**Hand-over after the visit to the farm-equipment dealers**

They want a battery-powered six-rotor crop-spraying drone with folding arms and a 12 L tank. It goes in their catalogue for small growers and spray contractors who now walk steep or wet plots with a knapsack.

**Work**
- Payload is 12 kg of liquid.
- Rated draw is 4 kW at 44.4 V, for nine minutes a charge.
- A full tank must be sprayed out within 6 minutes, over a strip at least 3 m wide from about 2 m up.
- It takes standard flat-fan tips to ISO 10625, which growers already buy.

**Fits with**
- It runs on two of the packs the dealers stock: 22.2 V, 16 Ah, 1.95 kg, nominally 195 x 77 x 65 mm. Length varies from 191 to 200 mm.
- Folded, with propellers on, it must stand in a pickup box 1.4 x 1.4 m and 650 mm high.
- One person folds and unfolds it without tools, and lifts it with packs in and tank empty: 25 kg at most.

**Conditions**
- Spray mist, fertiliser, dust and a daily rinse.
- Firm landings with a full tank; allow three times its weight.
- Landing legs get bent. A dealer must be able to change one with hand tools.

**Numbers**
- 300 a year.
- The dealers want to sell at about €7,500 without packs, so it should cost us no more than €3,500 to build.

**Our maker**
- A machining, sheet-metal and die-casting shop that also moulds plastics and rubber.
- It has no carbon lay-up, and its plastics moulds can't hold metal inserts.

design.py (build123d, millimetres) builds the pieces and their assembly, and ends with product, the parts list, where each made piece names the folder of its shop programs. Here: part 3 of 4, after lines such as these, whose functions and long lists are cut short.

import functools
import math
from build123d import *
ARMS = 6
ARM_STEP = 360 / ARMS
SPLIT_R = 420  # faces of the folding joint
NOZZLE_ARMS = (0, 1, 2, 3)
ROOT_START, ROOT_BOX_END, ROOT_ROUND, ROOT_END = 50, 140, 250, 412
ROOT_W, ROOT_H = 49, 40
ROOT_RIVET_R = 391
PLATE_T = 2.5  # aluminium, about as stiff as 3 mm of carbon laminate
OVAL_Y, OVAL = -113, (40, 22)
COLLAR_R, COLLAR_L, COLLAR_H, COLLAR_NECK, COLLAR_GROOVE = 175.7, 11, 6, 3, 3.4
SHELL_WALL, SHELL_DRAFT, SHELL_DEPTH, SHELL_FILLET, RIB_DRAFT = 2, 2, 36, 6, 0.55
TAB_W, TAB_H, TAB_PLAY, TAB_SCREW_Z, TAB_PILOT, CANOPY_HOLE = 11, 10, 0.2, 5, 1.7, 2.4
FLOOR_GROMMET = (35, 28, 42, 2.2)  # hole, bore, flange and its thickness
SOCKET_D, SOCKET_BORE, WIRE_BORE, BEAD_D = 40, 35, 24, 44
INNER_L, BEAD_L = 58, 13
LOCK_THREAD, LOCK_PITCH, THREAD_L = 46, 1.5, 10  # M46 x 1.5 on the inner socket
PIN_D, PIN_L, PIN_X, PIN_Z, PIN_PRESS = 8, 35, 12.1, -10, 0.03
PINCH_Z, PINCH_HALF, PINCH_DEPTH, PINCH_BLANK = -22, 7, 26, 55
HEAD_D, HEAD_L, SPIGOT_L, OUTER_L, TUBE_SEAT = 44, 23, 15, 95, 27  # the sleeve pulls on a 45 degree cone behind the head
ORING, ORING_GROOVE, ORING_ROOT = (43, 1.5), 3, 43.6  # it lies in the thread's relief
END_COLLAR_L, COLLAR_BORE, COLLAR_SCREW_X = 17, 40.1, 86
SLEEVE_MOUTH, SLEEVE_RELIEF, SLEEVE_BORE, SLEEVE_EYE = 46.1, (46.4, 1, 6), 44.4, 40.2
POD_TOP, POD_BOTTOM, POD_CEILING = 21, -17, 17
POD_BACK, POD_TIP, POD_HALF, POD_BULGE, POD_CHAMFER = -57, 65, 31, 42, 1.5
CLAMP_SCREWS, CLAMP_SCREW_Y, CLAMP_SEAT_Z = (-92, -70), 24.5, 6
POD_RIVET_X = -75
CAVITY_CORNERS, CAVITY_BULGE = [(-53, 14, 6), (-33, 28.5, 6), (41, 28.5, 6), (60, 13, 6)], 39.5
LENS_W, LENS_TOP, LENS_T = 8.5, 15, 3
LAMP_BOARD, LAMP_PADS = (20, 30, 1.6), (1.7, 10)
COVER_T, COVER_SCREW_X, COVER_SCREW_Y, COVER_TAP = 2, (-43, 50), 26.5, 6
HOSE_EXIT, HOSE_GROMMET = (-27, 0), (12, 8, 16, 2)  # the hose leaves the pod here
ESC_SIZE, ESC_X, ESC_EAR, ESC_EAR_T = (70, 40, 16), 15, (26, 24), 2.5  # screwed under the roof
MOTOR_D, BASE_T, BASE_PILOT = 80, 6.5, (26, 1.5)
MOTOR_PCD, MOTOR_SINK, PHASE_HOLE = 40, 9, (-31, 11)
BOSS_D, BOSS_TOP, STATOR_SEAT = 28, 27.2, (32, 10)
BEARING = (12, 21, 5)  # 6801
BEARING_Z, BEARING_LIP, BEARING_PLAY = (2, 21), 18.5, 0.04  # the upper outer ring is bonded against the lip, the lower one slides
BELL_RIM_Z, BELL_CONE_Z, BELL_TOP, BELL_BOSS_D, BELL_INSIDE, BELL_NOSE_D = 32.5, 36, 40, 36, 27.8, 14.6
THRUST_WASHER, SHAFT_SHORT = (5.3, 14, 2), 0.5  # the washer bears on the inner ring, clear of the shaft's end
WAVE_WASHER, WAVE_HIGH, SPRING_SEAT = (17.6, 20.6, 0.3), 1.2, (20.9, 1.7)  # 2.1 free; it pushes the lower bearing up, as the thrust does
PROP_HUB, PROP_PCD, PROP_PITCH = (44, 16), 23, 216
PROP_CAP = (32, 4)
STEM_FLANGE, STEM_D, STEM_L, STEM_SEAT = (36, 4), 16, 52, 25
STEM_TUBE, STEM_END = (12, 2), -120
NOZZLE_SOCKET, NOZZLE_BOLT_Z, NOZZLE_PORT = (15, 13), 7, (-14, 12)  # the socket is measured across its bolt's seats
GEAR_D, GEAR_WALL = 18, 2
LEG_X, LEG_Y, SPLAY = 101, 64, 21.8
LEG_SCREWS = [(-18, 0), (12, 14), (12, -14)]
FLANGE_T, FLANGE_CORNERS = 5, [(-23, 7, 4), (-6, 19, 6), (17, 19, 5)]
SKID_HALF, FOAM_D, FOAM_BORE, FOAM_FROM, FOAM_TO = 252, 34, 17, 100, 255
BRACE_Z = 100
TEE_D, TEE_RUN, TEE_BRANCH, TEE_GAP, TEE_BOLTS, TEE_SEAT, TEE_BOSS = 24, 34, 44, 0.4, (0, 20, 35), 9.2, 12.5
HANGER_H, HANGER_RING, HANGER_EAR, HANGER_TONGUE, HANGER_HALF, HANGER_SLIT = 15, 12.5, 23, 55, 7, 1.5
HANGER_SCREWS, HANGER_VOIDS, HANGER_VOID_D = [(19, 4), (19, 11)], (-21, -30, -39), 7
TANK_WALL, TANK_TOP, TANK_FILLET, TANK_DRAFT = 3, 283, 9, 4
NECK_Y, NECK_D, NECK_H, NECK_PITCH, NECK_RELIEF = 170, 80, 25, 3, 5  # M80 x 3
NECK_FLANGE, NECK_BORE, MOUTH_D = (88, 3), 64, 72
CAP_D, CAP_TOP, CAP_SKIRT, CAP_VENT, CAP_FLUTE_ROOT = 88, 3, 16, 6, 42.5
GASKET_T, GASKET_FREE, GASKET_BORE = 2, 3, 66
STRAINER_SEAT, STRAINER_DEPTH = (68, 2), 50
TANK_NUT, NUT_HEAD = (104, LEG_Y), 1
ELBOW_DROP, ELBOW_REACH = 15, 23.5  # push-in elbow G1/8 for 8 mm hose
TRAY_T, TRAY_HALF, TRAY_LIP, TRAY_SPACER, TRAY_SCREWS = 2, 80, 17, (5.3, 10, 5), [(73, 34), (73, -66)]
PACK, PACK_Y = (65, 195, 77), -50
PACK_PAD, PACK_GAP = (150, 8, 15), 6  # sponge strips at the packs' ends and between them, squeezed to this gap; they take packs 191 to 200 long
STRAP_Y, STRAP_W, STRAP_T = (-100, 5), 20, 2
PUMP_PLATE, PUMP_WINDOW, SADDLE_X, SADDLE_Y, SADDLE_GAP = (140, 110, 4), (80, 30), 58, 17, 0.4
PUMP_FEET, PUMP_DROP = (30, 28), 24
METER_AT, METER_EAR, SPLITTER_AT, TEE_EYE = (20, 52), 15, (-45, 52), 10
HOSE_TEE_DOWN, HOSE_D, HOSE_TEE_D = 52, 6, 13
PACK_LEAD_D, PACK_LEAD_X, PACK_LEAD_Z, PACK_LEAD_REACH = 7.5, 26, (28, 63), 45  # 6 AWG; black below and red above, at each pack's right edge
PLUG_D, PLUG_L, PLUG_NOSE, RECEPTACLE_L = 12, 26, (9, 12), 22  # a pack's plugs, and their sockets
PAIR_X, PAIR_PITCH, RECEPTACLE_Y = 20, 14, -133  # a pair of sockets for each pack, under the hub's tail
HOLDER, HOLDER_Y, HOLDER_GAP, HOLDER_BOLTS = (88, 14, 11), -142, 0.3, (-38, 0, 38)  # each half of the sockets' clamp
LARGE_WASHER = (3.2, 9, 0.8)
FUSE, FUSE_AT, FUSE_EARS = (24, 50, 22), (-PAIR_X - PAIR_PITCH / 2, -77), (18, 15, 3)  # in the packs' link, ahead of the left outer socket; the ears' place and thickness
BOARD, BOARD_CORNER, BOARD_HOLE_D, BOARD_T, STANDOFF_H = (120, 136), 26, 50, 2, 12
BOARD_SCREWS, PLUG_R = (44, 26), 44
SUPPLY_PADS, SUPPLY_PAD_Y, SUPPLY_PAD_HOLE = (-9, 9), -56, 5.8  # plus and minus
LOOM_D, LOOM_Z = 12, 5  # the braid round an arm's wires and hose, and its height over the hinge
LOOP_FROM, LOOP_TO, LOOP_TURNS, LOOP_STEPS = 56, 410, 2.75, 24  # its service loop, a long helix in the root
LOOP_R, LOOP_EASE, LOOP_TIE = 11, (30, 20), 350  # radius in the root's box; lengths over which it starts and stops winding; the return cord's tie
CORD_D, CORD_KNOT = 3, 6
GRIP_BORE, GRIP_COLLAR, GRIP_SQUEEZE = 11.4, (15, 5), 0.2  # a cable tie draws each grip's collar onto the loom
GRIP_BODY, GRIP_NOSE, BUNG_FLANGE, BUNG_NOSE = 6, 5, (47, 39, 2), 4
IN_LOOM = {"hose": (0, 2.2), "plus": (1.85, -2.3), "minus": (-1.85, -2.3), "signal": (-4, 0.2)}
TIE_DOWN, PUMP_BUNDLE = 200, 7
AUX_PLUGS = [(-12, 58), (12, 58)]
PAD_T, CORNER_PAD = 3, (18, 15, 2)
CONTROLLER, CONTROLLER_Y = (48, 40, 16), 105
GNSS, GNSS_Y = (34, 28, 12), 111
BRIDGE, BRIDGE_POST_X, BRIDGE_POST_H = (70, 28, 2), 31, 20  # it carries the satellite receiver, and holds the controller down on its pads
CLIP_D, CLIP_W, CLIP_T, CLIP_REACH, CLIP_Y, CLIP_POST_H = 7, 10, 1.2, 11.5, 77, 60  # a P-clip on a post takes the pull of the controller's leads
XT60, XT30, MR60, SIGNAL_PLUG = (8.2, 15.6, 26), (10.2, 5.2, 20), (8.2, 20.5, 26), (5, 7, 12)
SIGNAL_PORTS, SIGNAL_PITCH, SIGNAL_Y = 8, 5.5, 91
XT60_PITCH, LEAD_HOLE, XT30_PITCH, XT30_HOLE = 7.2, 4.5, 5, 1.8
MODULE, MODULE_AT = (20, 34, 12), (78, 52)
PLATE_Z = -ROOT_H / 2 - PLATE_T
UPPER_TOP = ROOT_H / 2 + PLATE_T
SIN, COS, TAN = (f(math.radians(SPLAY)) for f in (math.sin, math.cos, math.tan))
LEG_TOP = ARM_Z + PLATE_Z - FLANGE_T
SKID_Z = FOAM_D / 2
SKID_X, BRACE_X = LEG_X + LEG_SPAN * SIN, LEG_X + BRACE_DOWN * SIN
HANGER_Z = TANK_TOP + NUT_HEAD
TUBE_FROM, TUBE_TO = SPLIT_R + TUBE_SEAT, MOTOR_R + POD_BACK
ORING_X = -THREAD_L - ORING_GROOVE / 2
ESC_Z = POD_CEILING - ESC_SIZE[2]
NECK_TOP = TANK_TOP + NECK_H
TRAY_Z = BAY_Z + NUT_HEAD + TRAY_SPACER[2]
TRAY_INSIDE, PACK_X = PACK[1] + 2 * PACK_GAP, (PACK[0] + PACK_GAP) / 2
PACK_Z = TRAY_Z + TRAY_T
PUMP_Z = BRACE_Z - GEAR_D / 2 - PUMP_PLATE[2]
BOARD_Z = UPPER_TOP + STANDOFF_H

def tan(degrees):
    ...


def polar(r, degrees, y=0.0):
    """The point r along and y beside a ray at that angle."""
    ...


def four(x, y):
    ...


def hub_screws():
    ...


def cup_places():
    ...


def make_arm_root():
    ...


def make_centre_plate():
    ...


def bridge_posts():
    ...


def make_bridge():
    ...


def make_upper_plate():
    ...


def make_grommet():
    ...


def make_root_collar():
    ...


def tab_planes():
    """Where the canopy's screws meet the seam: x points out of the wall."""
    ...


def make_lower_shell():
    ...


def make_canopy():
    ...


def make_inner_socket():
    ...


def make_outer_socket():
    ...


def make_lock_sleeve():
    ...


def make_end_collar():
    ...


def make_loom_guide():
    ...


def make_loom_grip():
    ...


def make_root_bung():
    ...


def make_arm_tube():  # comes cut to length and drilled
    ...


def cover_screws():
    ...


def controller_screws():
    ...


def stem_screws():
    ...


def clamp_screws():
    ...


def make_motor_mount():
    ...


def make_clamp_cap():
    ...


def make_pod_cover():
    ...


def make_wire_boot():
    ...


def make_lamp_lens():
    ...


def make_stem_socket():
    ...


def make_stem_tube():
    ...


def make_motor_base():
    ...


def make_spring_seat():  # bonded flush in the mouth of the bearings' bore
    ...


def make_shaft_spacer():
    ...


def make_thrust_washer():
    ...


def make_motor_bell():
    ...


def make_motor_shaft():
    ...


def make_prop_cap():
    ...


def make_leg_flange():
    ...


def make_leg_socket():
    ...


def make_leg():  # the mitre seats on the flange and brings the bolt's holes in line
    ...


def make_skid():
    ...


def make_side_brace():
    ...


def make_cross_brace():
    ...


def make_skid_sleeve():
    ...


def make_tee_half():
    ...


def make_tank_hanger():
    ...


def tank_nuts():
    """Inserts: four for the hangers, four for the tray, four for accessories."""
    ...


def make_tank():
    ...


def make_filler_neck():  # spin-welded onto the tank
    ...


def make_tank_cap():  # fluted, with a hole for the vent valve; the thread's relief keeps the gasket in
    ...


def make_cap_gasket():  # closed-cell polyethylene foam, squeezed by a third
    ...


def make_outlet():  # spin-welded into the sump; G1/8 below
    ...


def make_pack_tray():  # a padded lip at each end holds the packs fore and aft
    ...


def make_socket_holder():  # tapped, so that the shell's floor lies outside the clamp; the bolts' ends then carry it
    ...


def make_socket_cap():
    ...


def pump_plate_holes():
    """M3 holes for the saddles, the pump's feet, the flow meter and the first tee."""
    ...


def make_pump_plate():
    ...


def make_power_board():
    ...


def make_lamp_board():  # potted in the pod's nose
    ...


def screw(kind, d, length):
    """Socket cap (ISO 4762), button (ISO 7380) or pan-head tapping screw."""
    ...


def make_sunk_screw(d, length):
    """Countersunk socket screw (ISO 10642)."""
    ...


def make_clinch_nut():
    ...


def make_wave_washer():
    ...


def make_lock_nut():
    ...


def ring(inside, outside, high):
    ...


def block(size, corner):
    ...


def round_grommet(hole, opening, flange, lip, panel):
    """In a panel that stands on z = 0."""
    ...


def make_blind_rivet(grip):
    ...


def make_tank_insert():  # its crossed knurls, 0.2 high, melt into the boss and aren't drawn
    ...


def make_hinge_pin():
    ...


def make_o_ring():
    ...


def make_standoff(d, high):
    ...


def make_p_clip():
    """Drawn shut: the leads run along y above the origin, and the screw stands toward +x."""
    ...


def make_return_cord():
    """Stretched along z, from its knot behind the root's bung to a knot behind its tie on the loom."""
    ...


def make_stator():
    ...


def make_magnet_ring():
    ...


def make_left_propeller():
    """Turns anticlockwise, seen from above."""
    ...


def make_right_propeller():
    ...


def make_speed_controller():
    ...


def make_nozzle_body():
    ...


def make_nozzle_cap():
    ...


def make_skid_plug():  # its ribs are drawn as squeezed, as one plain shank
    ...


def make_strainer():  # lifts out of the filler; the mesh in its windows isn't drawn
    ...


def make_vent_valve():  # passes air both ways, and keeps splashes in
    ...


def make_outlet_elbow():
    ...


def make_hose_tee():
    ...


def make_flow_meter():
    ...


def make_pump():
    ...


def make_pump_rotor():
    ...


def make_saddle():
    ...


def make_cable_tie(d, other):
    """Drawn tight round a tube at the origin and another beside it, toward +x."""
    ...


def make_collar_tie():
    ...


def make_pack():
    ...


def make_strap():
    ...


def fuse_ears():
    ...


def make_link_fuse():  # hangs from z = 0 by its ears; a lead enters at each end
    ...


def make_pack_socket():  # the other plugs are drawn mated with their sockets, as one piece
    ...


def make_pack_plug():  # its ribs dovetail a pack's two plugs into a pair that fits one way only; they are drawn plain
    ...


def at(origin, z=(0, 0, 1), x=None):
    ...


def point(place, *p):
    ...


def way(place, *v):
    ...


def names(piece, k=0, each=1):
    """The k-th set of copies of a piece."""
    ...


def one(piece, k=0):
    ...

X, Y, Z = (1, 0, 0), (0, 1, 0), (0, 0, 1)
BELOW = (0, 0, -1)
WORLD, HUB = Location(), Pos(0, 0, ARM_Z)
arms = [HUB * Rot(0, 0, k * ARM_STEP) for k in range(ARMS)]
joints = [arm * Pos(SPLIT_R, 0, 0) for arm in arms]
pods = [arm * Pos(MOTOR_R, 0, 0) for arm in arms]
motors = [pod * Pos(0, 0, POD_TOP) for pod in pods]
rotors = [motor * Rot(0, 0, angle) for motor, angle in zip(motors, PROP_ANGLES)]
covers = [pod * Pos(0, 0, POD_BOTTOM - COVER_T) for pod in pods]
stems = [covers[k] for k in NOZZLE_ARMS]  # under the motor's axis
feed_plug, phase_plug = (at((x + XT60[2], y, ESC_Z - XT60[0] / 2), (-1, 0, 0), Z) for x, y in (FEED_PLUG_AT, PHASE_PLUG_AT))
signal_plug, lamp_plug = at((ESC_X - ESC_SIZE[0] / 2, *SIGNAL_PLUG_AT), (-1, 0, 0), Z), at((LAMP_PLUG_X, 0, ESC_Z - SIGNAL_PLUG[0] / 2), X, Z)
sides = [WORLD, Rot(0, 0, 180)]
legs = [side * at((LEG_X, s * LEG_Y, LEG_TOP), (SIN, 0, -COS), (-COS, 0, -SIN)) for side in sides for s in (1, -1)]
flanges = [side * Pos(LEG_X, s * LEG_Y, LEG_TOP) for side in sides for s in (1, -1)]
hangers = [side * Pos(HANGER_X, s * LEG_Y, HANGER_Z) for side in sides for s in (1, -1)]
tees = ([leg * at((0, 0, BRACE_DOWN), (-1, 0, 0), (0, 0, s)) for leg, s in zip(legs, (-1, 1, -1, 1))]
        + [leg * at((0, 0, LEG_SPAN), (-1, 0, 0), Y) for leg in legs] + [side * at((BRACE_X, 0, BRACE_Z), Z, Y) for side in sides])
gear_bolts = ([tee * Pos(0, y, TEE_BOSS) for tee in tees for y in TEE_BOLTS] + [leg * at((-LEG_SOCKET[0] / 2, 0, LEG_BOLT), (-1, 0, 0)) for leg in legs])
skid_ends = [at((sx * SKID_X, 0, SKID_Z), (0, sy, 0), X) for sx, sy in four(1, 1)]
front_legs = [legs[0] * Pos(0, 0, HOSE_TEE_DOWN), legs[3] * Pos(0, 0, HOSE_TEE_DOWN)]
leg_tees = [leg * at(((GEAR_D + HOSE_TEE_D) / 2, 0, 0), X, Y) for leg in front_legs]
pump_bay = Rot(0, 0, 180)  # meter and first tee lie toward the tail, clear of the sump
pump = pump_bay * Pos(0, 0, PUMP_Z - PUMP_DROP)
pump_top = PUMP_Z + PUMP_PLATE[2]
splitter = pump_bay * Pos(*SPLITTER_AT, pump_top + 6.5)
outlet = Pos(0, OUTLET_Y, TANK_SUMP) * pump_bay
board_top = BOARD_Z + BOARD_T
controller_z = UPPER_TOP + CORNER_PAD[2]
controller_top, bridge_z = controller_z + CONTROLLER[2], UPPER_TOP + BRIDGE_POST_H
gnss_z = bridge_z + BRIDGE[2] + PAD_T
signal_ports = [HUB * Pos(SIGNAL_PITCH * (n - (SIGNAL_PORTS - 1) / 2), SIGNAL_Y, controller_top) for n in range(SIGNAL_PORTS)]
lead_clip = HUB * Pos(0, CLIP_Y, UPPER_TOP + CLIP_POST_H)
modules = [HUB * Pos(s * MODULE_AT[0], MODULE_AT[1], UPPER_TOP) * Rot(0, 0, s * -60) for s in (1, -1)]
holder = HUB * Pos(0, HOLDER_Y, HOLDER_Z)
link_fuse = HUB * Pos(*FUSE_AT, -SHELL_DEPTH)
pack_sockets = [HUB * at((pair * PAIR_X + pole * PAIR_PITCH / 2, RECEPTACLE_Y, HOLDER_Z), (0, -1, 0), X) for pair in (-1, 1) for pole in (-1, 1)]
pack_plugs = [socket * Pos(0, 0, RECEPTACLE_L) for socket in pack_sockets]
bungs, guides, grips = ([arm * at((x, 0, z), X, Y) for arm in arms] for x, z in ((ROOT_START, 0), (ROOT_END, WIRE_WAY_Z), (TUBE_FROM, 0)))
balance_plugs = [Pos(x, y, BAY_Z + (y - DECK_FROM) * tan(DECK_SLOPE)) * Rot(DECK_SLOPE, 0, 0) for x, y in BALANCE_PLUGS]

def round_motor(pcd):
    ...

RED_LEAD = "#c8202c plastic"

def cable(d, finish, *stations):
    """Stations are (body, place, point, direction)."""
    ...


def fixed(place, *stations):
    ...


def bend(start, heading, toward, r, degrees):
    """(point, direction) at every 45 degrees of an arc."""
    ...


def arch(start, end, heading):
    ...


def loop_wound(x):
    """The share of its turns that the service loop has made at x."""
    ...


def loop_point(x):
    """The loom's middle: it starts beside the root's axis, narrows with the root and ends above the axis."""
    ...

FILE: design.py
def along_arm(k, u=0.0, v=0.0):
    """A line of the loom, u beside and v above its middle at the joint, through root, joint and outer tube.

    The loom is gripped at the root's mouth and behind the hinge. Folding draws 23 mm through the guide, out of the 30 mm that the
    loop holds between bung and tie, and the stretched cord draws it back. No bend of the loop is tighter than 36 mm."""
    def station(body, middle, along=X, roll=0):
        along = Vector(along).normalized()
        beside = (Vector(Y) - along * along.Y).normalized()
        a, b = polar(u, roll, v)
        return body, arms[k], tuple(Vector(middle) + beside * a + along.cross(beside) * b), tuple(along)
    outer, steps = f"arm {k + 1}", [LOOP_FROM + (LOOP_TO - LOOP_FROM) * n / LOOP_STEPS for n in range(LOOP_STEPS + 1)]
    loop = [station("frame", loop_point(x), loop_point(x + 0.01) - loop_point(x - 0.01), 180 * (1 - loop_wound(x))) for x in steps]
    return [station("frame", (ROOT_START - BUNG_FLANGE[2] - GRIP_COLLAR[1] - 1, LOOP_R, 0), roll=180), *loop, station("frame", (SPLIT_R + PIN_X - 2, 0, LOOM_Z)),
            *(station(outer, (x, 0, LOOM_Z)) for x in (SPLIT_R + PIN_X + 2, TUBE_FROM + GRIP_BODY + GRIP_COLLAR[1])), station(outer, ((TUBE_FROM + TUBE_TO) / 2, -1, LOOM_Z - 0.5), roll=-45),
            station(outer, (TUBE_TO - 8, -IN_LOOM["hose"][1], LOOM_Z - 1), roll=-90)]


def through_clip(n):
    """From the n-th port, in a free bow, up to the P-clip and through it."""
    x, z = sorted([(0, 0), *(polar(CLIP_D / 2 - 1.1, 360 / (SIGNAL_PORTS - 1) * i + 10) for i in range(SIGNAL_PORTS - 1))])[n]
    return [("frame", signal_ports[n], (0, 0, SIGNAL_PLUG[2]), Z), *fixed(lead_clip, *(((x, s * CLIP_W / 2, z + CLIP_T + CLIP_D / 2), (0, -1, 0)) for s in (1, -1)))]

def arm_cables(k):
    arm, pod, body, top = arms[k], pods[k], f"arm {k + 1}", board_top + XT60[2]
    power = [cable(3.6, colour, *fixed(arm, *arch((PLUG_R, s * XT60_PITCH / 2, top), (16, 8 + s * 2, top), Z), ((16 - s * 2, 9, 25 - s * 2), BELOW)),
                   *along_arm(k, *IN_LOOM[pole]), (body, pod, (-36, -10.5 + s * 2.5, -2.5 - s * 1.5), (1, -0.15, -0.1)), (body, pod * feed_plug, (0, s * XT60_PITCH / 2, XT60[2]), BELOW))
             for s, pole, colour in ((1, "plus", RED_LEAD), (-1, "minus", "black rubber"))]
    signal = cable(2, "grey plastic", *through_clip(k), *fixed(arm, ((7, 7, 66), BELOW), ((7, 7, 14), BELOW)), *along_arm(k, *IN_LOOM["signal"]),
                   (body, pod, (-52, -5, 8), (1, -0.5, 0)), (body, pod * signal_plug, (0, 0, SIGNAL_PLUG[2]), BELOW))
    phases = [cable(3.6, colour, (body, pod * phase_plug, (0, 3 * y, MR60[2]), Z), (body, pod, (-19, 4 + 2.2 * y, -3 + x), (-1, -0.3, 0)), *((body, pod, (PHASE_HOLE[0] + x, y, z), Z) for z in (POD_CEILING - 4, POD_TOP + STATOR_SEAT[1] - 2.5)))
              for (x, y), colour in zip((polar(2.1, 120 * n) for n in range(3)), (RED_LEAD, "black rubber", "black rubber"))]
    face = CAVITY_CORNERS[-1][0] - LAMP_BOARD[2]
    lamp = [cable(1.2, colour, (body, pod * lamp_plug, (0, -y, SIGNAL_PLUG[2]), Z), (body, pod, (face - 4.5, y, 4), Z), (body, pod, (face, y, LAMP_PADS[1]), X)) for y, colour in ((LAMP_PADS[0], "red plastic"), (-LAMP_PADS[0], "black plastic"))]
    return [*power, signal, *phases, *lamp, cable(LOOM_D, "black fabric", *along_arm(k))]


def pack_cables():
    """Each pack's own leads bow back to its sockets. A link with a fuse joins the two outer sockets, and the inner two feed the board."""
    tail, out = PACK_Y - PACK[1] / 2, []
    for k, plug in enumerate(pack_plugs):
        x, z, far = (-1, 1)[k // 2] * PACK_X + PACK_LEAD_X, PACK_Z + PACK_LEAD_Z[k % 2], tail - PACK_LEAD_REACH
        bow = arch((x, far, z), (plug.position.X, far, plug.position.Z), (0, -1, 0))
        out.append(cable(PACK_LEAD_D, ("black rubber", RED_LEAD)[k % 2], *fixed(WORLD, ((x, tail, z), (0, -1, 0)), *bow), ("frame", plug, (0, 0, PLUG_L), BELOW)))
    out.append(cable(PACK_LEAD_D, "black rubber", ("frame", pack_sockets[0], (0, 0, 0), BELOW), ("frame", link_fuse, (0, -FUSE[1] / 2, -HOLDER[2]), Y)))
    x, y, z = point(link_fuse, 0, FUSE[1] / 2, -HOLDER[2])
    out.append(cable(PACK_LEAD_D, "black rubber", *fixed(WORLD, *arch((x, y, z), (-x, y, z), Y)), ("frame", pack_sockets[3], (0, 0, 0), Z)))
    rise = OVAL_Y + 4
    for socket, x, colour in zip(pack_sockets[1:3], SUPPLY_PADS, (RED_LEAD, "black rubber")):
        up = bend(socket.position, Y, (x - socket.position.X, 0, rise - RECEPTACLE_Y), rise - RECEPTACLE_Y, 90)
        out.append(cable(PACK_LEAD_D, colour, *fixed(WORLD, *up), *fixed(HUB, *arch((x, rise, board_top), (x, SUPPLY_PAD_Y, board_top), Z))))
    for side, plug in zip((-1, 1), balance_plugs):
        out += [cable(2.5, colour, ("frame", WORLD, (side * PACK_X - PACK_LEAD_X + s, tail, PACK_Z + 28), (0, -1, -0.4)), ("frame", plug, (s, 0, 3), (0, -1, -0.8))) for s, colour in ((-1.5, "black plastic"), (1.5, "red plastic"))]
    return out


def hub_cables():
    top = board_top + XT30[2]

    def down(x, y, u, v):
        """Through the hub's well and down the right front leg; u and v are its place in the bundle."""
        beside = v - (GEAR_D + PUMP_BUNDLE) / 2
        return [*fixed(HUB, ((x, y, 60), BELOW), ((x, y, -45), BELOW)), *fixed(WORLD, ((70, 32 + 3 * v, 364 - 3 * u), (1, 0.4, 0))), *fixed(legs[0], ((u, beside - 8, TIE_DOWN - 75), Z), ((u, beside, TIE_DOWN), Z))]

    return [
        cable(4, "black rubber", *fixed(HUB, ((*AUX_PLUGS[0], top), Z), ((-7, 30, 82), (0, -1, 0))), *down(-2, 0, 0, 1.5), *fixed(WORLD, ((150, 30, 80), (-1, -0.3, -0.5))), ("frame", pump, (-66, -10, 0), X)),
        cable(2.5, "grey plastic", *through_clip(ARMS), *down(2, 2, 1.3, -1.6), *fixed(WORLD, ((150, 22, 76), (-1, -0.5, -0.5))), ("frame", pump, (-66, 8, 0), X)),
        cable(2.5, "grey plastic", *through_clip(ARMS + 1), *down(2, -2, -1.3, -1.6), *fixed(WORLD, ((135, -8, 118), (-1, -0.6, -0.2))), ("frame", pump_bay, (METER_AT[0] - 11, METER_AT[1], pump_top + 17), X)),
        *(cable(2, colour, *fixed(HUB, ((AUX_PLUGS[1][0] + s * XT30_PITCH / 2, AUX_PLUGS[1][1], top), Z), ((42, 55 - 1.5 * s, 74 - s), X)), ("frame", modules[0], (-1.5 * s, -8, PAD_T + MODULE[2]), BELOW))
          for s, colour in ((-1, RED_LEAD), (1, "black rubber"))),
        *(cable(2.5, "grey plastic", ("frame", module, (0, 10, PAD_T + MODULE[2]), Z), *fixed(HUB, ((s * 66, 84, 54), (-s, 0.8, 0)), ((s * CONTROLLER[0] / 2, CONTROLLER_Y, controller_z + 9), (-s, 0, 0)))) for s, module in zip((1, -1), modules)),
        cable(2, "grey plastic", *fixed(HUB, ((GNSS[0] / 2, GNSS_Y + 6, gnss_z + 7), X), ((42, GNSS_Y + 8, bridge_z), BELOW), ((CONTROLLER[0] / 2, GNSS_Y + 8, controller_z + 7), (-1, 0, 0)))),
    ]


def hoses():
    z, out = pump_top + 6.5, []
    out.append(cable(8, "clear", *fixed(outlet, ((ELBOW_REACH, 0, -12 - ELBOW_DROP), X), ((76, 0, -28), (1, 0, -0.1)), ((104, -28, -34), (0, -1, -0.15)), ((76, -56, -41), (-1, 0, -0.15)), ((48, -28, -46), (0, 1, -0.1))), ("frame", pump, (48, -38, 0), Y)))
    out.append(cable(HOSE_D, "clear", ("frame", pump, (48, 38, 0), Y), *fixed(pump_bay, ((72, 96, 72), (1, 0.3, 0.3)), ((102, 76, 92), (0, -1, 0.3)), ((74, METER_AT[1], z), (-1, 0, 0)), ((METER_AT[0] + 24, METER_AT[1], z), (-1, 0, 0)))))
    out.append(cable(HOSE_D, "clear", *fixed(pump_bay, ((METER_AT[0] - 24, METER_AT[1], z), (-1, 0, 0))), ("frame", splitter, (20, 0, 0), (-1, 0, 0))))
    forward = lambda s: fixed(WORLD, ((s * 152, 0, z + 22), (s * 0.3, 1, 0.2)), ((s * 180, 60, z + 36), (s * 0.6, 1, 0.5)))
    starts = [[("frame", splitter, (-20, 0, 0), (-1, 0, 0)), *forward(1)], [("frame", splitter, (0, 22, 0), Y), *fixed(WORLD, ((0, -122, z), (-1, 0, 0)), ((-110, -112, z + 6), (-1, 0.4, 0.1))), *forward(-1)]]
    for s, tee, start, pair in zip((1, -1), leg_tees, starts, ((0, 1), (3, 2))):
        up_leg = [((s * (LEG_X + (LEG_TOP - high) * TAN), LEG_Y + 17, high), (-s * SIN, 0, COS)) for high in (165, HANGER_Z + HANGER_H / 2)]
        out.append(cable(HOSE_D, "clear", *start, *fixed(WORLD, *up_leg), ("frame", tee, (s * 10, 50, -4), (-s * 0.45, -1, 0.4)), ("frame", tee, (0, 22, 0), (0, -1, 0))))
        for k, end in zip(pair, (-1, 1)):
            body, mouth = f"arm {k + 1}", Vector(tee.position) + Vector(0, 20 * end, 0)
            inward = fixed(WORLD, (tuple(mouth), (0, end, 0)), ((s * 74, LEG_Y + 48 * end, 372), (-s, -0.3 * end, 0)))
            out.append(cable(HOSE_D, "clear", *inward, *fixed(arms[k], ((8, 7, -48), Z), ((8, 7, -33), Z)), *along_arm(k, *IN_LOOM["hose"]), (body, covers[k], (*HOSE_EXIT, COVER_T), BELOW),
                             (body, stems[k], (NOZZLE_PORT[0], 0, -75), BELOW), (body, stems[k], (NOZZLE_PORT[0], 0, STEM_END + NOZZLE_PORT[1]), BELOW)))
    return out


# ---------------------------------------------------------------- Order of assembly
def put(copies, place=WORLD, come=Z, travel=30, **more):
    return {"put": copies if isinstance(copies, list) else [copies], "from": way(place, *come), "travel": travel, **more}


def group(name, first, *steps):
    return {"group": name, "steps": [{"put": [first]}, *steps]}


def tee_steps(k):
    return [put(one("Tee half", 2 * k), tees[k], Z, 20), put(one("Tee half", 2 * k + 1), tees[k], BELOW, 20), put(names("Gear bolt", k, 3), tees[k], Z, 35), put(names("Gear nut", k, 3), tees[k], BELOW, 10)]


def arm_steps(k):
    """The loom is threaded from the pod's end through tube, grip, open joint, guide, root and bung, and gets its hub plugs last.

    Its length between the grips is marked on the braid. The pod is wired from below, and the cover closes it."""
    arm, n = arms[k], k + 1
    bearing = lambda i: [one("Bearing inner ring", 2 * k + i), one("Bearing outer ring", 2 * k + i)]
    cover = [put(one("Pod cover", k), come=BELOW)]
    if k in NOZZLE_ARMS:
        cover = [group(f"cover {n}", one("Pod cover", k), put(names("Stem nut", k, 2)), put(one("Hose grommet", k), come=BELOW), put(one("Stem socket", k), come=BELOW), put(names("Stem screw", k, 2), come=BELOW),
                       put(one("Stem tube", k), come=BELOW, travel=40), put([one("Nozzle body", k), one("Nozzle cap", k)], come=BELOW), put(one("Nozzle bolt", k), arm, Y), put(one("Nozzle nut", k), arm, (0, -1, 0), 10)),
                 put(f"@cover {n}", come=BELOW)]
    return [
        group(f"bell {n}", one("Motor bell", k), put(one("Motor shaft", k), travel=50), put(one("Magnet ring", k), come=BELOW)),
        group(f"motor {n}", one("Motor base", k), put(bearing(1), come=BELOW, travel=35), put(one("Shaft spacer", k), come=BELOW), put(bearing(0), come=BELOW), put(one("Wave washer", k), come=BELOW), put(one("Spring seat", k), come=BELOW),
              put(one("Wire boot", k), come=BELOW), put(one("Stator", k)), put(f"@bell {n}", travel=40), put(one("Thrust washer", k), come=BELOW), put(one("Shaft screw", k), come=BELOW)),
        group(f"controller {n}", one("Speed controller", k), put([one("Feed plug", k), one("Phase plug", k), one("Lamp plug", k)], come=BELOW), put(one("Signal plug", k), arm, (-1, 0, 0))),
        group(f"pod {n}", one("Motor mount", k), put(one("Lamp lens", k), arm, X), put(one("Lamp board", k), come=BELOW, travel=40), put(f"@motor {n}"), put(names("Motor screw", k, 4), come=BELOW, travel=50),
              put(f"@controller {n}", come=BELOW, travel=40), put(names("Controller screw", k, 2), come=BELOW, travel=40)),
        group(f"tube {n}", one("Loom grip", k), {"put": [one("Grip tie", k)], "in_place": "tied"}, put(one("Arm tube", k), arm, X)),
        group(f"arm {n}", one("Inner socket", k), put(one("Loom guide", k), arm, (-1, 0, 0), 70), put(one("O-ring", k), arm, X), put(one("Outer socket", k), arm, X), put(one("Hinge pin", k), arm, Y, 45), put(one("Lock sleeve", k), arm, X, 120),
              put(one("End collar", k), arm, X), put(f"@tube {n}", arm, X, 90), put(one("Collar screw", 2 * k), arm, Y), put(one("Collar screw", 2 * k + 1), arm, (0, -1, 0)),
              put(f"@pod {n}", arm, X, 60), put(one("Clamp cap", k), come=BELOW), put(names("Clamp screw", k, 4)), put(one("Pod rivet", k))),
        put(one("Root bung", k), arm, (-1, 0, 0), 15), {"put": [one("Return cord", k)], "in_place": "threaded"}, {"put": [one("Cord tie", k), one("Bung tie", k)], "in_place": "tied"},
        put(f"@arm {n}", arm, X, 70), put(one("Pinch screw", k), arm, Y), put(one("Root rivet", k)), *cover, put(names("Cover screw", k, 4), come=BELOW),
    ]


def propeller(k):
    return one(("Right propeller", "Left propeller")[k % 2], k // 2)


def assembly_order():
    """Wires and hoses are threaded as each arm goes on. Every screw that ends in tapped metal gets medium threadlocker."""
    steps = [group(f"root {k + 1}", one("Arm root", k), put(one("Root collar", k), arms[k], X, 260)) for k in range(ARMS)]
    steps += [group(f"socket {k + 1}", one("Leg flange", k), put(one("Leg socket", k), come=BELOW)) for k in range(4)]
    steps += [{"put": ["Centre plate-1"]}, put("Grommet-1", come=BELOW), *(put(f"@root {k + 1}") for k in range(ARMS)), put(names("Lower screw", 0, 36), come=BELOW)]
    steps += [*(put(f"@socket {k + 1}", come=BELOW) for k in range(4)), put(names("Flange screw", 0, 12))]
    steps += [group("sockets", "Socket holder-1", put(names("Black socket", 0, 2), come=BELOW), put(names("Red socket", 0, 2), come=BELOW), put("Socket cap-1", come=BELOW), put(names("Socket bolt", 0, 3), come=BELOW, travel=35))]
    steps += [group("belly", "Lower shell-1", put("Floor grommet-1", come=BELOW), put("@sockets", come=BELOW), put(names("Socket washer", 0, 3)), put(names("Socket nut", 0, 3)),
                    put("Link fuse-1", come=BELOW), put(names("Fuse screw", 0, 2), come=BELOW), put(names("Fuse washer", 0, 2)), put(names("Fuse nut", 0, 2))),
              put("@belly", come=BELOW, travel=80), put(names("Cup screw", 0, ARMS), come=BELOW)]
    for k, leg in enumerate(legs):
        steps += [put(one("Leg", k), leg, Z, 60), put(one("Gear bolt", 30 + k), leg, (-1, 0, 0), 35), put(one("Gear nut", 30 + k), leg, X, 10), put(one("Tank hanger", k), leg, Z, 320)]
    steps += [group("outlet", "Outlet-1", put("Outlet elbow-1", come=BELOW)),
              group("cap", "Tank cap-1", put("Cap gasket-1", come=BELOW), put("Vent valve-1")),
              group("tank", "Tank-1", put(names("Tank insert", 0, 12)), put("Filler neck-1"), put("@outlet", come=BELOW, travel=50), put(names("Tray spacer", 0, 4)), put("Pack tray-1"), put(names("Tray screw", 0, 4)), put(names("Pack pad", 0, 3)),
                    put("Strainer-1", travel=60), put("@cap")), put("@tank", come=BELOW, travel=80), put(names("Tank screw", 0, 4), travel=40)]
    steps += [put(names("Hanger screw", k, 2), hanger, Y, 20) for k, hanger in enumerate(hangers)]
    steps += [*(put(one("Side brace", k), side, X) for k, side in enumerate(sides)), *(put(one("Skid", k), side, X) for k, side in enumerate(sides))]
    steps += [step for k in range(8) for step in tee_steps(k)]
    steps += [put(one(piece, k), end, Z, travel) for k, end in enumerate(skid_ends) for piece, travel in (("Skid sleeve", 170), ("Skid plug", 20))]
    steps += [group("pump", "Pump plate-1", put(["Pump-1", "Pump rotor-1"], come=BELOW), put(names("Pump screw", 0, 4), come=BELOW, travel=60), put("Flow meter-1"), put("Hose tee-1"), put("Cross brace-1"), put(names("Saddle", 0, 2)),
                    put(names("Saddle screw", 0, 6)), put(names("Tee screw", 0, 2))), put("@pump", come=BELOW, travel=60), *tee_steps(8), *tee_steps(9)]
    steps += [step for k in range(ARMS) for step in arm_steps(k)]
    steps += [put(["Hose tee-2", "Hose tee-3"], come=Y, travel=60), {"put": [*names("Leg tie", 0, 2), "Pump lead tie-1"], "in_place": "tied"}]
    steps += [group("deck", "Upper plate-1", put("Grommet-2"), put([*names("Standoff", 0, 4), *names("Bridge post", 0, 2), "Clip post-1"]), put([*names("Deck screw", 0, 6), "Clip screw-1"], come=BELOW)), put("@deck"), put(names("Upper screw", 0, 36)),
              group("board", "Power board-1", put([*names("Arm plug", 0, 6), *names("Small plug", 0, 2)])), put("@board"), put(names("Board screw", 0, 4)),
              put([*names("Damping pad", 0, 2), *names("Corner pad", 0, 4)]), put(["Flight controller-1", "Power module-1", "Radio receiver-1"]), put("Damping pad-3"), put("Bridge-1"), put(names("Bridge screw", 0, 2)),
              put("Damping pad-4"), put(["Satellite receiver-1", *names("Port plug", 0, SIGNAL_PORTS)]), put("Lead clip-1"), put("Clip screw-2"), put("Canopy-1", travel=110)]
    steps += [put(one("Canopy screw", k), plane.location, X, 20) for k, plane in enumerate(tab_planes())]
    steps += [put([propeller(k) for k in range(ARMS)]), put(names("Prop cap", 0, 6)), put([*names("Prop screw", 0, 24), *names("Hub screw", 0, 6)])]
    return steps + [{"put": names("Pack", 0, 2), "path": [[0, 0, TRAY_LIP + TRAY_T], [0, -260, 0]]}, {"put": names("Strap", 0, 2), "in_place": "tied"},
                    *(put(names(piece, 0, 2), come=(0, -1, 0), travel=60) for piece in ("Black plug", "Red plug", "Balance plug"))]


def moving_bodies(k):
    outer = ["Outer socket", "Hinge pin", "End collar", "Arm tube", "Loom grip", "Grip tie", "Motor mount", "Clamp cap", "Pod rivet", "Pod cover", "Lamp lens", "Lamp board", "Speed controller", "Feed plug", "Phase plug", "Signal plug", "Lamp plug",
             "Motor base", "Wave washer", "Spring seat", "Wire boot", "Stator"]
    arm = [*(one(piece, k) for piece in outer), *names("Clamp screw", k, 4), *names("Motor screw", k, 4), *names("Cover screw", k, 4), *names("Bearing outer ring", k, 2),
           *names("Collar screw", k, 2), *names("Controller screw", k, 2)]
    if k in NOZZLE_ARMS:
        arm += [*(one(piece, k) for piece in ("Stem socket", "Stem tube", "Nozzle body", "Nozzle cap", "Nozzle bolt", "Nozzle nut", "Hose grommet")), *names("Stem screw", k, 2), *names("Stem nut", k, 2)]
    rotor = [*(one(piece, k) for piece in ("Motor bell", "Motor shaft", "Shaft spacer", "Magnet ring", "Thrust washer", "Shaft screw", "Prop cap", "Hub screw")), propeller(k), *names("Prop screw", k, 4), *names("Bearing inner ring", k, 2)]
    return {f"arm {k + 1}": arm, f"sleeve {k + 1}": [one("Lock sleeve", k)], f"rotor {k + 1}": rotor}


def arm_joins(k):
    pairs = [("Inner socket", "Arm root", "clamp"), ("Inner socket", "Arm root", "glue"), ("Hinge pin", "Outer socket", "press"), ("Arm tube", "Outer socket", "glue"), ("Motor mount", "Arm tube", "clamp"), ("Clamp cap", "Arm tube", "clamp"), ("Lamp lens", "Motor mount", "glue"), ("Lamp board", "Motor mount", "glue"),
             ("Wire boot", "Motor base", "snap"), ("Spring seat", "Motor base", "glue"), ("Stator", "Motor base", "glue"), ("Magnet ring", "Motor bell", "glue"), ("Motor shaft", "Motor bell", "press"),
             ("Shaft screw", "Motor shaft", "glue"), ("Hub screw", "Motor shaft", "glue")]  # the last two: threadlocker
    pairs += [("Loom guide", "Inner socket", "press"), ("Loom grip", "Arm tube", "press"), ("Root bung", "Arm root", "press"), ("Grip tie", "Loom grip", "tie"), ("Bung tie", "Root bung", "tie"),
              ("Return cord", "Root bung", "tie"), ("Cord tie", "Return cord", "tie")]
    pairs += [(plug, "Speed controller", "solder") for plug in ("Feed plug", "Phase plug", "Signal plug", "Lamp plug")]
    out = [[one("Bearing outer ring", 2 * k + 1), one("Motor base", k), "glue"]]
    if k in NOZZLE_ARMS:
        pairs += [("Stem tube", "Stem socket", "glue"), ("Hose grommet", "Pod cover", "snap")]
        out += [[nut, one("Pod cover", k), "press"] for nut in names("Stem nut", k, 2)]
    return out + [[one(a, k), one(b, k), how] for a, b, how in pairs] + [[one("Arm plug", k), "Power board-1", "solder"]]


def made(material, finish, **more):
    return {"material": material, "finish": finish, **more}


def bought(name, material, finish, grams, **more):
    return {"bought": name, "material": material, "finish": finish, "grams": grams, **more}


def thread(male, d, pitch, start, end):
    return {"male": male, "d": d, "pitch": pitch, "from": list(start), "to": list(end)}


if __name__ == "__main__":
    arm_root, root_collar, grommet, lock_nut = make_arm_root(), make_root_collar(), make_grommet(), make_lock_nut()
    inner_socket, outer_socket, lock_sleeve, end_collar, arm_tube = make_inner_socket(), make_outer_socket(), make_lock_sleeve(), make_end_collar(), make_arm_tube()
    hinge_pin, o_ring, root_rivet, pod_rivet = make_hinge_pin(), make_o_ring(), make_blind_rivet(4.6), make_blind_rivet(5.6)
    loom_guide, loom_grip, root_bung, return_cord, collar_tie, cord_tie = make_loom_guide(), make_loom_grip(), make_root_bung(), make_return_cord(), make_collar_tie(), make_cable_tie(CORD_D, LOOM_D)
    motor_mount, clamp_cap, pod_cover, lamp_lens, lamp_board, speed_controller = make_motor_mount(), make_clamp_cap(), make_pod_cover(), make_lamp_lens(), make_lamp_board(), make_speed_controller()
    motor_base, spring_seat, shaft_spacer, motor_bell, motor_shaft, prop_cap = make_motor_base(), make_spring_seat(), make_shaft_spacer(), make_motor_bell(), make_motor_shaft(), make_prop_cap()
    stator, magnet_ring, left_propeller, right_propeller = make_stator(), make_magnet_ring(), make_left_propeller(), make_right_propeller()
    wire_boot, hose_grommet, wave_washer, motor_screw, clinch_nut = make_wire_boot(), round_grommet(*HOSE_GROMMET, COVER_T), make_wave_washer(), make_sunk_screw(4, 10), make_clinch_nut()
    inner_ring, outer_ring, thrust_washer = ring(BEARING[0], 14.9, BEARING[2]), ring(15, BEARING[1], BEARING[2]), make_thrust_washer()
    stem_socket, stem_tube, nozzle_body, nozzle_cap = make_stem_socket(), make_stem_tube(), make_nozzle_body(), make_nozzle_cap()
    leg_flange, leg_socket, leg_tube, skid, side_brace, skid_sleeve, skid_plug = make_leg_flange(), make_leg_socket(), make_leg(), make_skid(), make_side_brace(), make_skid_sleeve(), make_skid_plug()
    tee_half, tank_hanger, tank_insert, saddle, hose_tee, pack, strap = make_tee_half(), make_tank_hanger(), make_tank_insert(), make_saddle(), make_hose_tee(), make_pack(), make_strap()
    leg_tie, pack_plug, pack_socket, balance_plug = make_cable_tie(GEAR_D, HOSE_TEE_D), make_pack_plug(), make_pack_socket(), block((19, 16, 6), 0.5)
    large_washer, pack_pad, corner_pad, bridge_post = ring(*LARGE_WASHER), block(PACK_PAD, 0.5), block(CORNER_PAD, 4), make_standoff(3, BRIDGE_POST_H)
    standoff, arm_plug, small_plug, damping_pad = make_standoff(3, STANDOFF_H), block(XT60, 2), block(XT30, 1.5), block((18, 26, PAD_T), 1)
    three_pole_plug, lead_plug, tray_spacer = block(MR60, 2), block(SIGNAL_PLUG, 0.8), ring(*TRAY_SPACER)
    assembly = Compound(children=[
        HUB * make_lower_shell(),  # Lower shell-1
        HUB * make_canopy(),  # Canopy-1
        *[HUB * plane.location * at((-TAB_SCREW_Z * tan(SHELL_DRAFT), 0, TAB_SCREW_Z), X) * screw("pan", 2.2, 9.5) for plane in tab_planes()],  # Canopy screw
        HUB * Pos(0, 0, PLATE_Z) * make_centre_plate(),  # Centre plate-1
        HUB * Pos(0, 0, ROOT_H / 2) * make_upper_plate(),  # Upper plate-1
        *[HUB * at((0, OVAL_Y, z), up, X) * grommet for z, up in ((PLATE_Z, Z), (UPPER_TOP, BELOW))],  # Grommet
        HUB * Pos(0, 0, -SHELL_DEPTH) * round_grommet(*FLOOR_GROMMET, SHELL_WALL),  # Floor grommet-1
        *[arm * arm_root for arm in arms],  # Arm root
        *[arm * Pos(COLLAR_R, 0, 0) * root_collar for arm in arms],  # Root collar
        *[HUB * Pos(*p, UPPER_TOP) * screw("button", 3, 8) for p in hub_screws()],  # Upper screw
        *[HUB * at((*p, PLATE_Z), BELOW) * screw("button", 3, 8) for p in hub_screws()],  # Lower screw
        *[HUB * at((*p, PLATE_Z - SHELL_WALL), BELOW) * screw("button", 3, 6) for p in cup_places()],  # Cup screw
        *[joint * inner_socket for joint in joints],  # Inner socket
        *[joint * at((BEAD_L / 2 - INNER_L, PINCH_HALF - 1, PINCH_Z), Y) * screw("cap", 3, 12) for joint in joints],  # Pinch screw
        *[arm * Pos(ROOT_RIVET_R, 0, SOCKET_D / 2) * root_rivet for arm in arms],  # Root rivet
        *[joint * outer_socket for joint in joints],  # Outer socket
        *[joint * at((PIN_X, -PIN_L / 2, PIN_Z), Y) * hinge_pin for joint in joints],  # Hinge pin
        *[joint * at((ORING_X, 0, 0), X) * o_ring for joint in joints],  # O-ring
        *[joint * lock_sleeve for joint in joints],  # Lock sleeve
        *[joint * Pos(OUTER_L - END_COLLAR_L, 0, 0) * end_collar for joint in joints],  # End collar
        *[joint * at((COLLAR_SCREW_X, s * BEAD_D / 2, 0), (0, s, 0)) * screw("cap", 3, 6) for joint in joints for s in (1, -1)],  # Collar screw
        *[arm * at((TUBE_FROM, 0, 0), X, Y) * arm_tube for arm in arms],  # Arm tube
        *[place * root_bung for place in bungs],  # Root bung
        *[place * Pos(LOOP_R, 0, -BUNG_FLANGE[2] - GRIP_COLLAR[1] / 2) * collar_tie for place in bungs],  # Bung tie
        *[arm * at((0, 0, 0), X, Y) * return_cord for arm in arms],  # Return cord
        *[arm * at((LOOP_TIE, 0, 0), X, loop_point(LOOP_TIE) - Vector(LOOP_TIE, 0, 0)) * cord_tie for arm in arms],  # Cord tie
        *[place * loom_guide for place in guides],  # Loom guide
        *[place * loom_grip for place in grips],  # Loom grip
        *[place * Pos(0, LOOM_Z, GRIP_BODY + GRIP_COLLAR[1] / 2) * collar_tie for place in grips],  # Grip tie
        *[pod * motor_mount for pod in pods],  # Motor mount
        *[pod * Rot(180, 0, 0) * clamp_cap for pod in pods],  # Clamp cap
        *[pod * Pos(*p, CLAMP_SEAT_Z) * screw("cap", 3, 12) for pod in pods for p in clamp_screws()],  # Clamp screw
        *[pod * Pos(POD_RIVET_X, 0, POD_TOP) * pod_rivet for pod in pods],  # Pod rivet
        *[pod * at((POD_TIP - LENS_T, 0, (LENS_TOP + POD_BOTTOM) / 2), X, Y) * lamp_lens for pod in pods],  # Lamp lens
        *[pod * at((CAVITY_CORNERS[-1][0] - LAMP_BOARD[2], 0, 0), X, Y) * lamp_board for pod in pods],  # Lamp board
        *[cover * pod_cover for cover in covers],  # Pod cover
        *[cover * at((*p, 0), BELOW) * screw("button", 3, 6) for cover in covers for p in cover_screws()],  # Cover screw
        *[pod * Pos(0, 0, ESC_Z) * speed_controller for pod in pods],  # Speed controller
        *[pod * feed_plug * arm_plug for pod in pods],  # Feed plug
        *[pod * phase_plug * three_pole_plug for pod in pods],  # Phase plug
        *[pod * signal_plug * lead_plug for pod in pods],  # Signal plug
        *[pod * lamp_plug * lead_plug for pod in pods],  # Lamp plug
        *[pod * at((*p, POD_CEILING - ESC_EAR_T), BELOW) * screw("button", 3, 6) for pod in pods for p in controller_screws()],  # Controller screw
        *[stem * stem_socket for stem in stems],  # Stem socket
        *[stem * at((*p, -STEM_FLANGE[1]), BELOW) * screw("button", 3, 10) for stem in stems for p in stem_screws()],  # Stem screw
        *[stem * Pos(*p, COVER_T) * clinch_nut for stem in stems for p in stem_screws()],  # Stem nut
        *[stem * at((0, 0, STEM_END), Z, Y) * stem_tube for stem in stems],  # Stem tube
        *[stem * Pos(0, 0, STEM_END) * nozzle_body for stem in stems],  # Nozzle body
        *[stem * Pos(0, 0, STEM_END) * Rot(0, 0, -k * ARM_STEP) * nozzle_cap for k, stem in zip(NOZZLE_ARMS, stems)],  # Nozzle cap
        *[stem * at((0, NOZZLE_SOCKET[0] / 2, STEM_END + NOZZLE_BOLT_Z), Y) * screw("cap", 3, 20) for stem in stems],  # Nozzle bolt
        *[stem * at((0, -NOZZLE_SOCKET[0] / 2, STEM_END + NOZZLE_BOLT_Z), (0, -1, 0)) * lock_nut for stem in stems],  # Nozzle nut
        *[covers[k] * Pos(*HOSE_EXIT, 0) * hose_grommet for k in NOZZLE_ARMS],  # Hose grommet
        *[motor * motor_base for motor in motors],  # Motor base
        *[pod * at((*p, POD_CEILING), BELOW) * motor_screw for pod in pods for p in round_motor(MOTOR_PCD)],  # Motor screw
        *[motor * Pos(PHASE_HOLE[0], 0, 0) * wire_boot for motor in motors],  # Wire boot
        *[motor * stator for motor in motors],  # Stator
        *[motor * Pos(0, 0, z) * outer_ring for motor in motors for z in BEARING_Z],  # Bearing outer ring
        *[motor * Pos(0, 0, z) * inner_ring for motor in motors for z in BEARING_Z],  # Bearing inner ring
        *[motor * Pos(0, 0, BEARING_Z[0] - WAVE_HIGH) * wave_washer for motor in motors],  # Wave washer
        *[motor * Pos(0, 0, -BASE_PILOT[1]) * spring_seat for motor in motors],  # Spring seat
        *[motor * Pos(0, 0, BEARING_Z[0] + BEARING[2]) * shaft_spacer for motor in motors],  # Shaft spacer
        *[rotor * motor_shaft for rotor in rotors],  # Motor shaft
        *[rotor * motor_bell for rotor in rotors],  # Motor bell
        *[rotor * magnet_ring for rotor in rotors],  # Magnet ring
        *[rotor * Pos(0, 0, BEARING_Z[0] - THRUST_WASHER[2]) * thrust_washer for rotor in rotors],  # Thrust washer
        *[rotor * at((0, 0, BEARING_Z[0] - THRUST_WASHER[2]), BELOW) * screw("button", 5, 10) for rotor in rotors],  # Shaft screw
        *[rotor * Pos(0, 0, BELL_TOP) * right_propeller for rotor in rotors[0::2]],  # Right propeller
        *[rotor * Pos(0, 0, BELL_TOP) * left_propeller for rotor in rotors[1::2]],  # Left propeller
        *[rotor * Pos(0, 0, BELL_TOP + PROP_HUB[1]) * prop_cap for rotor in rotors],  # Prop cap

        *[rotor * Pos(*p, BELL_TOP + PROP_HUB[1] + PROP_CAP[1] / 2) * screw("cap", 3, 25) for rotor in rotors for p in round_motor(PROP_PCD)],  # Prop screw
        *[rotor * Pos(0, 0, BELL_TOP + PROP_HUB[1] + PROP_CAP[1]) * screw("button", 4, 12) for rotor in rotors],  # Hub screw
        *[flange * leg_flange for flange in flanges],  # Leg flange
        *[flange * Pos(*p, FLANGE_T + PLATE_T) * screw("cap", 3, 8) for flange in flanges for p in LEG_SCREWS],  # Flange screw
        *[leg * leg_socket for leg in legs],  # Leg socket
        *[leg * leg_tube for leg in legs],  # Leg
        *[side * at((BRACE_X, TEE_SEAT - LEG_Y, BRACE_Z), Y, (COS, 0, SIN)) * side_brace for side in sides],  # Side brace
        at((TEE_SEAT - BRACE_X, 0, BRACE_Z), X, Z) * make_cross_brace(),  # Cross brace-1
        *[side * at((SKID_X, -SKID_HALF, SKID_Z), Y, (COS, 0, SIN)) * skid for side in sides],  # Skid
        *[end * Pos(0, 0, FOAM_FROM) * skid_sleeve for end in skid_ends],  # Skid sleeve
        *[end * Pos(0, 0, SKID_HALF) * skid_plug for end in skid_ends],  # Skid plug
        *[tee * Rot(0, turn, 0) * tee_half for tee in tees for turn in (0, 180)],  # Tee half
        *[place * screw("cap", 3, 30) for place in gear_bolts],  # Gear bolt
        *[place * at((0, 0, -2 * TEE_BOSS), BELOW) * lock_nut for place in gear_bolts],  # Gear nut
        *[hanger * tank_hanger for hanger in hangers],  # Tank hanger
        *[hanger * at((x, HANGER_HALF, z), Y) * screw("cap", 3, 14) for hanger in hangers for x, z in HANGER_SCREWS],  # Hanger screw
        *[Pos(*p, HANGER_Z + HANGER_H) * screw("cap", 5, 25) for p in four(*TANK_NUT)],  # Tank screw
        WORLD * make_tank(),  # Tank-1
        *[Pos(*p) * tank_insert for p in tank_nuts()],  # Tank insert
        Pos(0, NECK_Y, TANK_TOP) * make_filler_neck(),  # Filler neck-1
        Pos(0, NECK_Y, NECK_TOP) * make_tank_cap(),  # Tank cap-1
        Pos(0, NECK_Y, NECK_TOP + (GASKET_T - GASKET_FREE) / 2) * make_cap_gasket(),  # Cap gasket-1
        outlet * make_outlet(),  # Outlet-1
        Pos(0, NECK_Y, NECK_TOP - STRAINER_SEAT[1]) * make_strainer(),  # Strainer-1
        Pos(0, NECK_Y, NECK_TOP + GASKET_T) * make_vent_valve(),  # Vent valve-1
        outlet * Pos(0, 0, -12) * make_outlet_elbow(),  # Outlet elbow-1
        *[Pos(x, y, z + NUT_HEAD) * tray_spacer for x, y, z in tank_nuts()[4:8]],  # Tray spacer
        Pos(0, 0, TRAY_Z) * make_pack_tray(),  # Pack tray-1
        *[Pos(x, y, PACK_Z) * screw("button", 5, 16) for x, y, _ in tank_nuts()[4:8]],  # Tray screw
        *[Pos(0, PACK_Y + s * (TRAY_INSIDE - PACK_PAD[1]) / 2, PACK_Z + TRAY_T * abs(s)) * Rot(0, 0, 0 if s else 90) * pack_pad for s in (-1, 1, 0)],  # Pack pad
        *[Pos(s * PACK_X, PACK_Y, PACK_Z) * pack for s in (-1, 1)],  # Pack
        *[Pos(0, y, TRAY_Z) * strap for y in STRAP_Y],  # Strap
        holder * make_socket_holder(),  # Socket holder-1
        holder * Rot(0, 180, 0) * make_socket_cap(),  # Socket cap-1
        *[holder * at((x, 0, -HOLDER[2]), BELOW) * screw("cap", 3, 30) for x in HOLDER_BOLTS],  # Socket bolt
        *[holder * Pos(x, 0, HOLDER[2] + SHELL_WALL) * large_washer for x in HOLDER_BOLTS],  # Socket washer
        *[holder * Pos(x, 0, HOLDER[2] + SHELL_WALL + LARGE_WASHER[2]) * lock_nut for x in HOLDER_BOLTS],  # Socket nut
        link_fuse * make_link_fuse(),  # Link fuse-1
        *[link_fuse * at((*p, -FUSE_EARS[2]), BELOW) * screw("button", 3, 12) for p in fuse_ears()],  # Fuse screw
        *[link_fuse * Pos(*p, SHELL_WALL) * large_washer for p in fuse_ears()],  # Fuse washer
        *[link_fuse * Pos(*p, SHELL_WALL + LARGE_WASHER[2]) * lock_nut for p in fuse_ears()],  # Fuse nut
        *[socket * pack_socket for socket in pack_sockets[0::2]],  # Black socket
        *[socket * pack_socket for socket in pack_sockets[1::2]],  # Red socket
        *[plug * pack_plug for plug in pack_plugs[0::2]],  # Black plug
        *[plug * pack_plug for plug in pack_plugs[1::2]],  # Red plug
        *[plug * Pos(0, -8, 0) * balance_plug for plug in balance_plugs],  # Balance plug
        pump_bay * Pos(0, 0, PUMP_Z) * make_pump_plate(),  # Pump plate-1
        *[Pos(s * SADDLE_X, 0, BRACE_Z) * saddle for s in (1, -1)],  # Saddle
        *[pump_bay * Pos(*p, pump_top + t) * screw("button", 3, 6) for holes, t in ((pump_plate_holes()[:4], SADDLE_GAP + 1.5), (pump_plate_holes()[8:10], 2)) for p in holes],  # Saddle screw
        pump * make_pump(),  # Pump-1
        pump * make_pump_rotor(),  # Pump rotor-1
        *[at((*p, PUMP_Z - 2), BELOW) * screw("button", 3, 6) for p in four(*PUMP_FEET)],  # Pump screw
        pump_bay * Pos(*METER_AT, pump_top) * make_flow_meter(),  # Flow meter-1
        *[place * hose_tee for place in (splitter, *leg_tees)],  # Hose tee
        *[pump_bay * Pos(*p, pump_top + 13) * screw("cap", 3, 18) for p in pump_plate_holes()[10:]],  # Tee screw
        *[leg * Pos(0, 0, 18) * leg_tie for leg in front_legs],  # Leg tie
        legs[0] * at((0, 0, TIE_DOWN), Z, (0, -1, 0)) * make_cable_tie(GEAR_D, PUMP_BUNDLE),  # Pump lead tie-1
        *[HUB * Pos(*p, UPPER_TOP) * standoff for p in four(*BOARD_SCREWS)],  # Standoff
        *[HUB * Pos(*p, board_top) * screw("button", 3, 6) for p in four(*BOARD_SCREWS)],  # Board screw
        *[HUB * at((*p, ROOT_H / 2), BELOW) * screw("button", 3, 8) for p in (*four(*BOARD_SCREWS), *bridge_posts())],  # Deck screw
        HUB * Pos(0, 0, BOARD_Z) * make_power_board(),  # Power board-1
        *[arm * Pos(PLUG_R, 0, board_top) * arm_plug for arm in arms],  # Arm plug
        *[HUB * Pos(*p, board_top) * small_plug for p in AUX_PLUGS],  # Small plug
        *[place * damping_pad for place in (*modules, *(HUB * Pos(0, GNSS_Y, z) for z in ((controller_top + bridge_z - PAD_T) / 2, gnss_z - PAD_T)))],  # Damping pad
        *[HUB * Pos(x, CONTROLLER_Y + y, UPPER_TOP) * corner_pad for x, y in four((CONTROLLER[0] - CORNER_PAD[0]) / 2, (CONTROLLER[1] - CORNER_PAD[1]) / 2)],  # Corner pad
        HUB * Pos(0, CONTROLLER_Y, controller_z) * block(CONTROLLER, 4),  # Flight controller-1
        *[HUB * Pos(*p, UPPER_TOP) * bridge_post for p in bridge_posts()],  # Bridge post
        HUB * Pos(0, GNSS_Y, bridge_z) * make_bridge(),  # Bridge-1
        *[HUB * Pos(*p, bridge_z + BRIDGE[2]) * screw("button", 3, 6) for p in bridge_posts()],  # Bridge screw
        HUB * Pos(CLIP_REACH, CLIP_Y, UPPER_TOP) * make_standoff(4, CLIP_POST_H),  # Clip post-1
        lead_clip * make_p_clip(),  # Lead clip-1
        *[place * screw("button", 4, 10) for place in (HUB * at((CLIP_REACH, CLIP_Y, ROOT_H / 2), BELOW), lead_clip * Pos(CLIP_REACH, 0, 2 * CLIP_T))],  # Clip screw
        *[port * lead_plug for port in signal_ports],  # Port plug
        HUB * Pos(0, GNSS_Y, gnss_z) * block(GNSS, 8),  # Satellite receiver-1
        modules[0] * Pos(0, 0, PAD_T) * block(MODULE, 2),  # Power module-1
        modules[1] * Pos(0, 0, PAD_T) * block(MODULE, 4),  # Radio receiver-1
    ])

    BLUE, ALLOY, CARBON = "#2f74d8 anodised aluminium", "aluminium 6061-T6", "#1d1d22 plastic"
    BLACK_ALLOY, STEEL = "#1c1c21 anodised aluminium", "stainless steel 304"
    own_pieces = {
        "Lower shell": made("ASA", "#1b86f5 plastic"), "Canopy": made("ASA", "#1b86f5 plastic"),
        "Arm root": made("aluminium A380", "#1d1d22 paint"), **{name: made(ALLOY, BLACK_ALLOY) for name in ("Centre plate", "Upper plate")},
        **{name: made(ALLOY, BLACK_ALLOY) for name in ("Leg", "Skid", "Side brace", "Cross brace", "Leg flange", "Leg socket", "Stem tube", "Prop cap", "Motor base", "Motor bell", "Pump plate")},
        **{name: made(ALLOY, "aluminium") for name in ("Spring seat", "Shaft spacer")}, **{name: made("rubber EPDM", "black rubber") for name in ("Root collar", "Grommet", "Wire boot", "Root bung", "Loom grip")},
        "Inner socket": made(ALLOY, BLUE, threads=[thread(True, LOCK_THREAD, LOCK_PITCH, (0, 0, 0), (-THREAD_L, 0, 0))]), "Outer socket": made(ALLOY, BLUE), "End collar": made(ALLOY, BLUE),
        "Lock sleeve": made(ALLOY, BLUE, threads=[thread(False, LOCK_THREAD, LOCK_PITCH, (-THREAD_L, 0, 0), (SLEEVE_RELIEF[1], 0, 0))]),
        "Motor mount": made(ALLOY, BLUE), "Clamp cap": made("aluminium 6063-T6", BLUE), "Pod cover": made("aluminium 5052-H32", BLUE), "Lamp lens": made("acrylic", "#2e9e6b plastic"),
        "Lamp board": made("FR4", "green"), "Power board": made("FR4", "green"), **{name: made("stainless steel 303", "stainless steel") for name in ("Motor shaft", "Thrust washer")}, "Stem socket": made(ALLOY, BLACK_ALLOY),
        "Skid sleeve": made("foam", "#25252b rubber"), "Tee half": made("PA6-GF30", "black plastic"), "Tank hanger": made(ALLOY, BLACK_ALLOY),
        "Tank": made("HDPE", "#ecebe8 plastic"), "Filler neck": made("HDPE", "#ecebe8 plastic", threads=[thread(True, NECK_D, NECK_PITCH, (0, 0, NECK_H), (0, 0, NECK_FLANGE[1] + NECK_RELIEF))]),
        "Tank cap": made("PP", "black plastic", threads=[thread(False, NECK_D, NECK_PITCH, (0, 0, -CAP_SKIRT), (0, 0, GASKET_T - NECK_RELIEF))]), "Cap gasket": made("foam", "black rubber"),
        "Outlet": made("HDPE", "#ecebe8 plastic"), **{name: made("aluminium 5052-H32", BLACK_ALLOY) for name in ("Pack tray", "Bridge")},
        "Loom guide": made("acetal (POM)", "black plastic"), **{name: made("phenolic laminate", "black plastic") for name in ("Socket holder", "Socket cap")},
    }
    screws = {"Canopy screw": "TAPPING 2.2x9.5", "Upper screw": "ISO7380 M3x8", "Lower screw": "ISO7380 M3x8", "Cup screw": "ISO7380 M3x6", "Pinch screw": "ISO4762 M3x12", "Collar screw": "ISO4762 M3x6",
              "Nozzle bolt": "ISO4762 M3x20", "Nozzle nut": "ISO10511 M3", "Deck screw": "ISO7380 M3x8", "Bridge screw": "ISO7380 M3x6", "Clip screw": "ISO7380 M4x10", "Socket bolt": "ISO4762 M3x30", "Socket nut": "ISO10511 M3", "Fuse screw": "ISO7380 M3x12", "Fuse nut": "ISO10511 M3",
              "Clamp screw": "ISO4762 M3x12", "Cover screw": "ISO7380 M3x6", "Controller screw": "ISO7380 M3x6", "Stem screw": "ISO7380 M3x10", "Stem nut": "CLINCH M3", "Motor screw": "ISO10642 M4x10", "Shaft screw": "ISO7380 M5x10",
              "Hub screw": "ISO7380 M4x12", "Flange screw": "ISO4762 M3x8", "Gear bolt": "ISO4762 M3x30", "Gear nut": "ISO10511 M3", "Hanger screw": "ISO4762 M3x14", "Tank screw": "ISO4762 M5x25",
              "Tray screw": "ISO7380 M5x16", "Saddle screw": "ISO7380 M3x6", "Pump screw": "ISO7380 M3x6", "Tee screw": "ISO4762 M3x18", "Board screw": "ISO7380 M3x6"}
    MOTOR_KIT = "frameless brushless outrunner motor 7214, 125 KV, 48 V 1400 W, 36 slots and 42 poles"
    NOZZLE, PUMP = "flat-fan spray nozzle 110-015 with anti-drip valve, screw cap that clamps the tip at any angle, socket for a 12 mm stem and push-in port for 6 mm hose", "diaphragm pump with brushless motor and driver, 48 V 60 W, 3.5 L/min, relief valve at 5 bar, push-in ports 8 and 6 mm"
    bought_pieces = {
        **{name: {"bought": size, "material": STEEL, "finish": "stainless steel"} for name, size in screws.items()}, "Prop screw": {"bought": "ISO4762 M3x25", "material": STEEL, "finish": "blackened steel"},
        "O-ring": {"bought": f"ORING {ORING[0]}x{ORING[1]}", "material": "rubber NBR"}, "Bearing outer ring": {"bought": "BEARING 6801"}, "Bearing inner ring": {"bought": "BEARING 6801"},
